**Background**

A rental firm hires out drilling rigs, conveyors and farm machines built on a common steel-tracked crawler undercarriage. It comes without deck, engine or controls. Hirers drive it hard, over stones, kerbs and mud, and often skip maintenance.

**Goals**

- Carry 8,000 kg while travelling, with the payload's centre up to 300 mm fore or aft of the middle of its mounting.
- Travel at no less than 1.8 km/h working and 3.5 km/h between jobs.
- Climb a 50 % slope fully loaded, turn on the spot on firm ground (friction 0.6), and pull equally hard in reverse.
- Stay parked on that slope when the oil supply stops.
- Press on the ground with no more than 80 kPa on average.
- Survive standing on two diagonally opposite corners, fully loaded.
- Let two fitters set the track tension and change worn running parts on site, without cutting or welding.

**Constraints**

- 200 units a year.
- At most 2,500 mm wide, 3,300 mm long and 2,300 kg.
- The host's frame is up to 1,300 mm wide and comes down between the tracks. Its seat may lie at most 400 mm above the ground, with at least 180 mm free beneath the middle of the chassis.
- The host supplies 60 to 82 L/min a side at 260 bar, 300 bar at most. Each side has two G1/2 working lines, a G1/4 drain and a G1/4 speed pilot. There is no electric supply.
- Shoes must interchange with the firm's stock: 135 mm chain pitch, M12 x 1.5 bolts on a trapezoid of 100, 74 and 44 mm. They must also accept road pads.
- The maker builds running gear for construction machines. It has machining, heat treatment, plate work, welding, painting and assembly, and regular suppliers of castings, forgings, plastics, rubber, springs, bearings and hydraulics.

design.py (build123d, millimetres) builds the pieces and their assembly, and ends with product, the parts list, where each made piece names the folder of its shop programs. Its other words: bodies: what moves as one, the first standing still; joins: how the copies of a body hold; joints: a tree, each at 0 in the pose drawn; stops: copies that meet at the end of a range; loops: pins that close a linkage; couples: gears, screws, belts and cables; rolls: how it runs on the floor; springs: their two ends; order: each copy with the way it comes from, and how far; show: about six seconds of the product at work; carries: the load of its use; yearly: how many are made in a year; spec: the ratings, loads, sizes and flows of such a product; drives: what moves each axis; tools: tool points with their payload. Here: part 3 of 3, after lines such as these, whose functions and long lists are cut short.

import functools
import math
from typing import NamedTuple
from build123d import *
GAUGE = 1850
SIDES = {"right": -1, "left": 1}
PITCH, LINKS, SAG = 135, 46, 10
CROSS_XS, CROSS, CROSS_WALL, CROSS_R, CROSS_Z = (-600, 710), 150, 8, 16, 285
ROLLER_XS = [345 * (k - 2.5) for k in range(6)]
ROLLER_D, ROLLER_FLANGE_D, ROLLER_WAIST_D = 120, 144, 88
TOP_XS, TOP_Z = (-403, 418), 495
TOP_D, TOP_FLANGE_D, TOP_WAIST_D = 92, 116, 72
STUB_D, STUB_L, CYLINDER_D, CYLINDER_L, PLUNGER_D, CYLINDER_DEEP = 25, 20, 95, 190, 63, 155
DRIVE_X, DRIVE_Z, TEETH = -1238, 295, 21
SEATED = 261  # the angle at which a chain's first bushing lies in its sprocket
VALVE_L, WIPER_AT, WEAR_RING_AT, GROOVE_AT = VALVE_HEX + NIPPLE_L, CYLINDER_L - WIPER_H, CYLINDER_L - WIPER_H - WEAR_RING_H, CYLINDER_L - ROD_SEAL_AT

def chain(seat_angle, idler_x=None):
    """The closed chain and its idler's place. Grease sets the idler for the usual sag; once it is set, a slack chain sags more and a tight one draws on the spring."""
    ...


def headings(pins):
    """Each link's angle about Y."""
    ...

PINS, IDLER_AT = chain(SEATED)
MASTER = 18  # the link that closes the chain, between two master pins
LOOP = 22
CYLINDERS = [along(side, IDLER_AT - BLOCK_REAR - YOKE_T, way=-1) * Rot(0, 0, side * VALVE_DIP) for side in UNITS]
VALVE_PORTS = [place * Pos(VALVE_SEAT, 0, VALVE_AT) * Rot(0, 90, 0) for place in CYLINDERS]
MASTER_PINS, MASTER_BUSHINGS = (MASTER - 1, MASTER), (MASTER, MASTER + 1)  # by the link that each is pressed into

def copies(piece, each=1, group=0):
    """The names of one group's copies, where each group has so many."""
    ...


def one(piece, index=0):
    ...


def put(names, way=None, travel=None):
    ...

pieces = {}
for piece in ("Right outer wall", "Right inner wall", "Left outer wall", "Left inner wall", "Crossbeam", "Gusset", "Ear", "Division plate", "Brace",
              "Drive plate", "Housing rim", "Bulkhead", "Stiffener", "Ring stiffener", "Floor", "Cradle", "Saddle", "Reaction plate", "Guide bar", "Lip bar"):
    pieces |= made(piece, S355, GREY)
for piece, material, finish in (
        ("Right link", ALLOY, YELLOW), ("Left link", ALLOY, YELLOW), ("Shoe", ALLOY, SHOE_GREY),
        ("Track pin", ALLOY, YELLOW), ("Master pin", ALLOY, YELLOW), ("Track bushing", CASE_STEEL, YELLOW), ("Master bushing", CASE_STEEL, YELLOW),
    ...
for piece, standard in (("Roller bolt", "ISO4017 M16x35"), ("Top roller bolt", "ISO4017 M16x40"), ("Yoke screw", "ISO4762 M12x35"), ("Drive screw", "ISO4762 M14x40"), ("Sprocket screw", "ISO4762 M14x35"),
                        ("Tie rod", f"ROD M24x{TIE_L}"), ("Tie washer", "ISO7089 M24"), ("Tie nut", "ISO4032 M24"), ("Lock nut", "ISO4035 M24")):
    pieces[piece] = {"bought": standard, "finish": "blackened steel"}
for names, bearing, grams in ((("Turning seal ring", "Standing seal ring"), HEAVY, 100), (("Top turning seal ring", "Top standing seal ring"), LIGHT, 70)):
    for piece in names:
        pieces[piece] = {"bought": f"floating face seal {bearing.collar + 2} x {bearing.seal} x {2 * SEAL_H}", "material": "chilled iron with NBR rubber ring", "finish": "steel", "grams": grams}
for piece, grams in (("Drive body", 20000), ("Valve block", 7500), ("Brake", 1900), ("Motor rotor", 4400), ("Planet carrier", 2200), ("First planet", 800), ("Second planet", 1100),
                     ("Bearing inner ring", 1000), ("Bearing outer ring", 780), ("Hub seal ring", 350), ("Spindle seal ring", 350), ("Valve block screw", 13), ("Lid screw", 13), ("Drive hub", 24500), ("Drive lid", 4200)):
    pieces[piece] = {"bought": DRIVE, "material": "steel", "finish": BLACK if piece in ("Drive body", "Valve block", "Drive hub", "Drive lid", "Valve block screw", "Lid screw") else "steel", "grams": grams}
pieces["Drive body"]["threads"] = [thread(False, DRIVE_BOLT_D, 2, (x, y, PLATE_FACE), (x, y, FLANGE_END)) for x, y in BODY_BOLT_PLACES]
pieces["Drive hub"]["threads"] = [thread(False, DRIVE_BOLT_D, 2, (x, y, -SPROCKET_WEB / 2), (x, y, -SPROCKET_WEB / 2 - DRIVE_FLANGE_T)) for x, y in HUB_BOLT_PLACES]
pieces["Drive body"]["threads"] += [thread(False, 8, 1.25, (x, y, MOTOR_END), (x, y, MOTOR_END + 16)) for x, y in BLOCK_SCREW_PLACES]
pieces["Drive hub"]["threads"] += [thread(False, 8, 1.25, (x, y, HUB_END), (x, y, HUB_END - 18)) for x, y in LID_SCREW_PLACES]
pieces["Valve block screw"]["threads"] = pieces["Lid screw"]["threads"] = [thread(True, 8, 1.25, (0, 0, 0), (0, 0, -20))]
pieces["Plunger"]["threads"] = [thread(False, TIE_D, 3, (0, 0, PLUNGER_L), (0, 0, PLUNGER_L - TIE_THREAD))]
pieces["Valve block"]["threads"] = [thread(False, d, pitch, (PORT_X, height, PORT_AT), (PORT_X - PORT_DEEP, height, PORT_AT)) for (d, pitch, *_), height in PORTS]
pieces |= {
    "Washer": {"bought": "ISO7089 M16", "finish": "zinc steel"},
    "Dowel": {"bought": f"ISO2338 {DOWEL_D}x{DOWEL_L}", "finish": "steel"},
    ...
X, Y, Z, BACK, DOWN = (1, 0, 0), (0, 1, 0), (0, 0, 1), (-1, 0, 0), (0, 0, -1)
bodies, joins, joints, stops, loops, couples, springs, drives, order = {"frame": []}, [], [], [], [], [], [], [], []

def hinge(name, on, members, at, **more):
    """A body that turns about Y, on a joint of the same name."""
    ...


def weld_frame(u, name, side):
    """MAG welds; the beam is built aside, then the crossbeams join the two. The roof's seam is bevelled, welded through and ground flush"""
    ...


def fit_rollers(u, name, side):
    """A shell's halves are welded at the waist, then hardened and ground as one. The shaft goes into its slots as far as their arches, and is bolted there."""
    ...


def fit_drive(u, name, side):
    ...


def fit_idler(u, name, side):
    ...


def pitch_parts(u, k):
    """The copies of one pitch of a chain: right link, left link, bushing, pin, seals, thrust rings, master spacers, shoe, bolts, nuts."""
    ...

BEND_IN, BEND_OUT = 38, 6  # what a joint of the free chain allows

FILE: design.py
def bends(pins, seat_angle):
    """Each link's angle against what it hangs on."""
    way = headings(pins)
    on = [-seat_angle - 90 - 360 / TEETH] + [way[k - 1] if k <= LOOP else way[(k + 1) % LINKS] for k in range(1, LINKS)]
    return [(a - b + 180) % 360 - 180 for a, b in zip(way, on)]


def fit_track(u, name, side):
    """A chain is pressed together link by link in one length, shod, wrapped round with the idler home, and closed by its master link."""
    pins, y, RIGHT = PINS, side * GAUGE / 2, (0, -1, 0)
    outward = [(-math.sin(a), 0, -math.cos(a)) for a in map(math.radians, headings(pins))]
    link, parts = [f"{name} link {k + 1}" for k in range(LINKS)], [pitch_parts(u, k) for k in range(LINKS)]
    for k in [*range(LOOP + 1), *range(LINKS - 1, LOOP, -1)]:
        right, left, bushing, pin, seals, rings, spacers, shoe, bolts, nuts = parts[k]
        on, (x, z) = (f"{name} drive", pins[0]) if k == 0 else (link[k - 1], pins[k]) if k <= LOOP else (link[(k + 1) % LINKS], pins[k + 1])
        bend = bends(pins, SEATED)[k]
        free = [-BEND_IN - bend, BEND_OUT - bend] if k <= LOOP else [-BEND_OUT - bend, BEND_IN - bend]
        hinge(link[k], on, [right, left, bushing, pin, shoe] + seals + rings + spacers + bolts + nuts, (x, y, z), limp=True, range=free if k else [-1 - bend, BEND_IN - bend])
        joins.extend([part, plate, "press"] for part in (bushing, pin) for plate in (right, left))
        joins.extend([seal, plate, "press"] for seal, plate in zip(seals, (right, left)))
    loops.append({"between": [link[LOOP], link[LOOP + 1]], "at": [pins[LOOP + 1][0], y, pins[LOOP + 1][1]], "axis": list(Y)})

    def pressed(k):
        right, left, bushing, pin, seals, rings, spacers, *_ = parts[k]
        if k in MASTER_PINS:  # its eyes stay open
            return [put(right), put([seals[0], rings[0]], Y, 10), put(spacers[0], Y, 10), put(bushing, Y, 30), put(left, Y, 30), put([seals[1], rings[1]], RIGHT, 10), put(spacers[1], RIGHT, 10)]
        return [put(pin, Y, 110), put([seals[0], rings[0]], RIGHT, 30), put(right, RIGHT, 35), put(bushing, Y, 30), put([seals[1], rings[1]], Y, 30), put(left, Y, 35)]

    def shod(links):
        steps = [put([nut for *_, nuts in (parts[k] for k in links) for nut in nuts[e::2]], way, 200) for e, way in enumerate((RIGHT, Y))]
        for k in links:
            *_, shoe, bolts, _ = parts[k]
            steps += [put(shoe, outward[k], 30), put(bolts, outward[k], 45)]
        return steps

    length = [k % LINKS for k in range(MASTER + 1, MASTER + LINKS)]
    order.extend([{"group": f"{name} chain", "steps": [step for k in length[::-1] for step in pressed(k)] + shod(length[1:-1])}, {"put": [f"@{name} chain"], "in_place": "wound"},
                  {"group": f"{name} master link", "steps": pressed(MASTER)}, put(f"@{name} master link", outward[MASTER], 120),
                  put([parts[k][3] for k in MASTER_PINS], (0, side, 0), 200), *shod(range(MASTER - 1, MASTER + 2))])


for u, (name, side) in enumerate(SIDES.items()):
    weld_frame(u, name, side)
order += [put("@right beam"), put(copies("Crossbeam", 2), Y, 20), put("@left beam", Y, 20), put(copies("Gusset", 4), Z, 80)]
for fit in (fit_rollers, fit_drive, fit_idler, fit_track):
    for u, (name, side) in enumerate(SIDES.items()):
        fit(u, name, side)

# Supply: oil from the host's pump, 60 to 82 L/min a side at 260 bar, 300 at most; the chassis has no electric part, and is sold without hoses.
# The host's hoses end on the four unions of each motor: working lines A and B (G1/2), case drain and speed pilot (G1/4).
# Each brake is released by the working pressure through the counterbalance spool, so the host's stop button, which stops the pump, applies both.


def running(pitches):
    """The joints when both tracks have run forward by so many pitches."""
    turn, rolled = pitches * 720 / TEETH, math.degrees(2 * pitches * PITCH)
    pins, idler_x = chain(SEATED - turn, IDLER_AT)
    unit = {"drive": turn, "recoil": idler_x - IDLER_AT}
    unit |= {f"bottom roller {k + 1}": rolled / ROLLER_D for k in range(len(ROLLER_XS))} | {f"top roller {k + 1}": rolled / TOP_D for k in range(len(TOP_XS))}
    unit |= {f"link {k + 1}": now - drawn for k, (now, drawn) in enumerate(zip(bends(pins, SEATED - turn), bends(PINS, SEATED))) if k not in (LOOP, LOOP + 1)}
    return {"roll": pitches * PITCH} | {f"{name} {joint}": round(value, 5) for name in SIDES for joint, value in unit.items()}


STEPS = 8  # to a pitch
show = [{"move": running(k / STEPS), "seconds": 0.1, "steady": True} for k in [*range(1, 4 * STEPS), *range(4 * STEPS, -1, -1)]]
ROUND_IDLER = [k for k in range(LINKS) if min(PINS[k][0], PINS[k + 1][0]) > IDLER_AT - 1.1 * PITCH]
rolls = {"along": list(X), "wheels": [[f"{name} idler", *[one("Shoe", u * LINKS + k) for k in ROUND_IDLER]] for u, name in enumerate(SIDES)]}
# Grease goes from each nipple to the room behind the plunger: 245 bar at the springs' preload, 320 at their stop
flows = [{"of": "grease", "bar": 350, "bore": 2, "in": list((port * Pos(0, 0, VALVE_L)).position), "out": list((place * Pos(0, 0, CYLINDER_L - CYLINDER_DEEP + 10)).position)} for port, place in zip(VALVE_PORTS, CYLINDERS)]

product = {"name": "Steel crawler undercarriage", "yearly": 200, "pieces": pieces, "bodies": bodies, "joins": joins, "joints": joints, "stops": stops, "loops": loops, "couples": couples,
           "springs": springs, "drives": drives, "rolls": rolls, "order": order, "show": show,
           "tools": [{"on": "Crossbeam-2", "at": [sum(CROSS_XS) / 2, 0, CROSS_Z + CROSS / 2], "payload_kg": 8000}],  # the host stands on both crossbeams
           "carries": [{"on": copies("Crossbeam", 2), "newtons": 78500}],
           "spec": {"grams": 2000000, "size": [2960, 2250, 640], "flows": flows}}
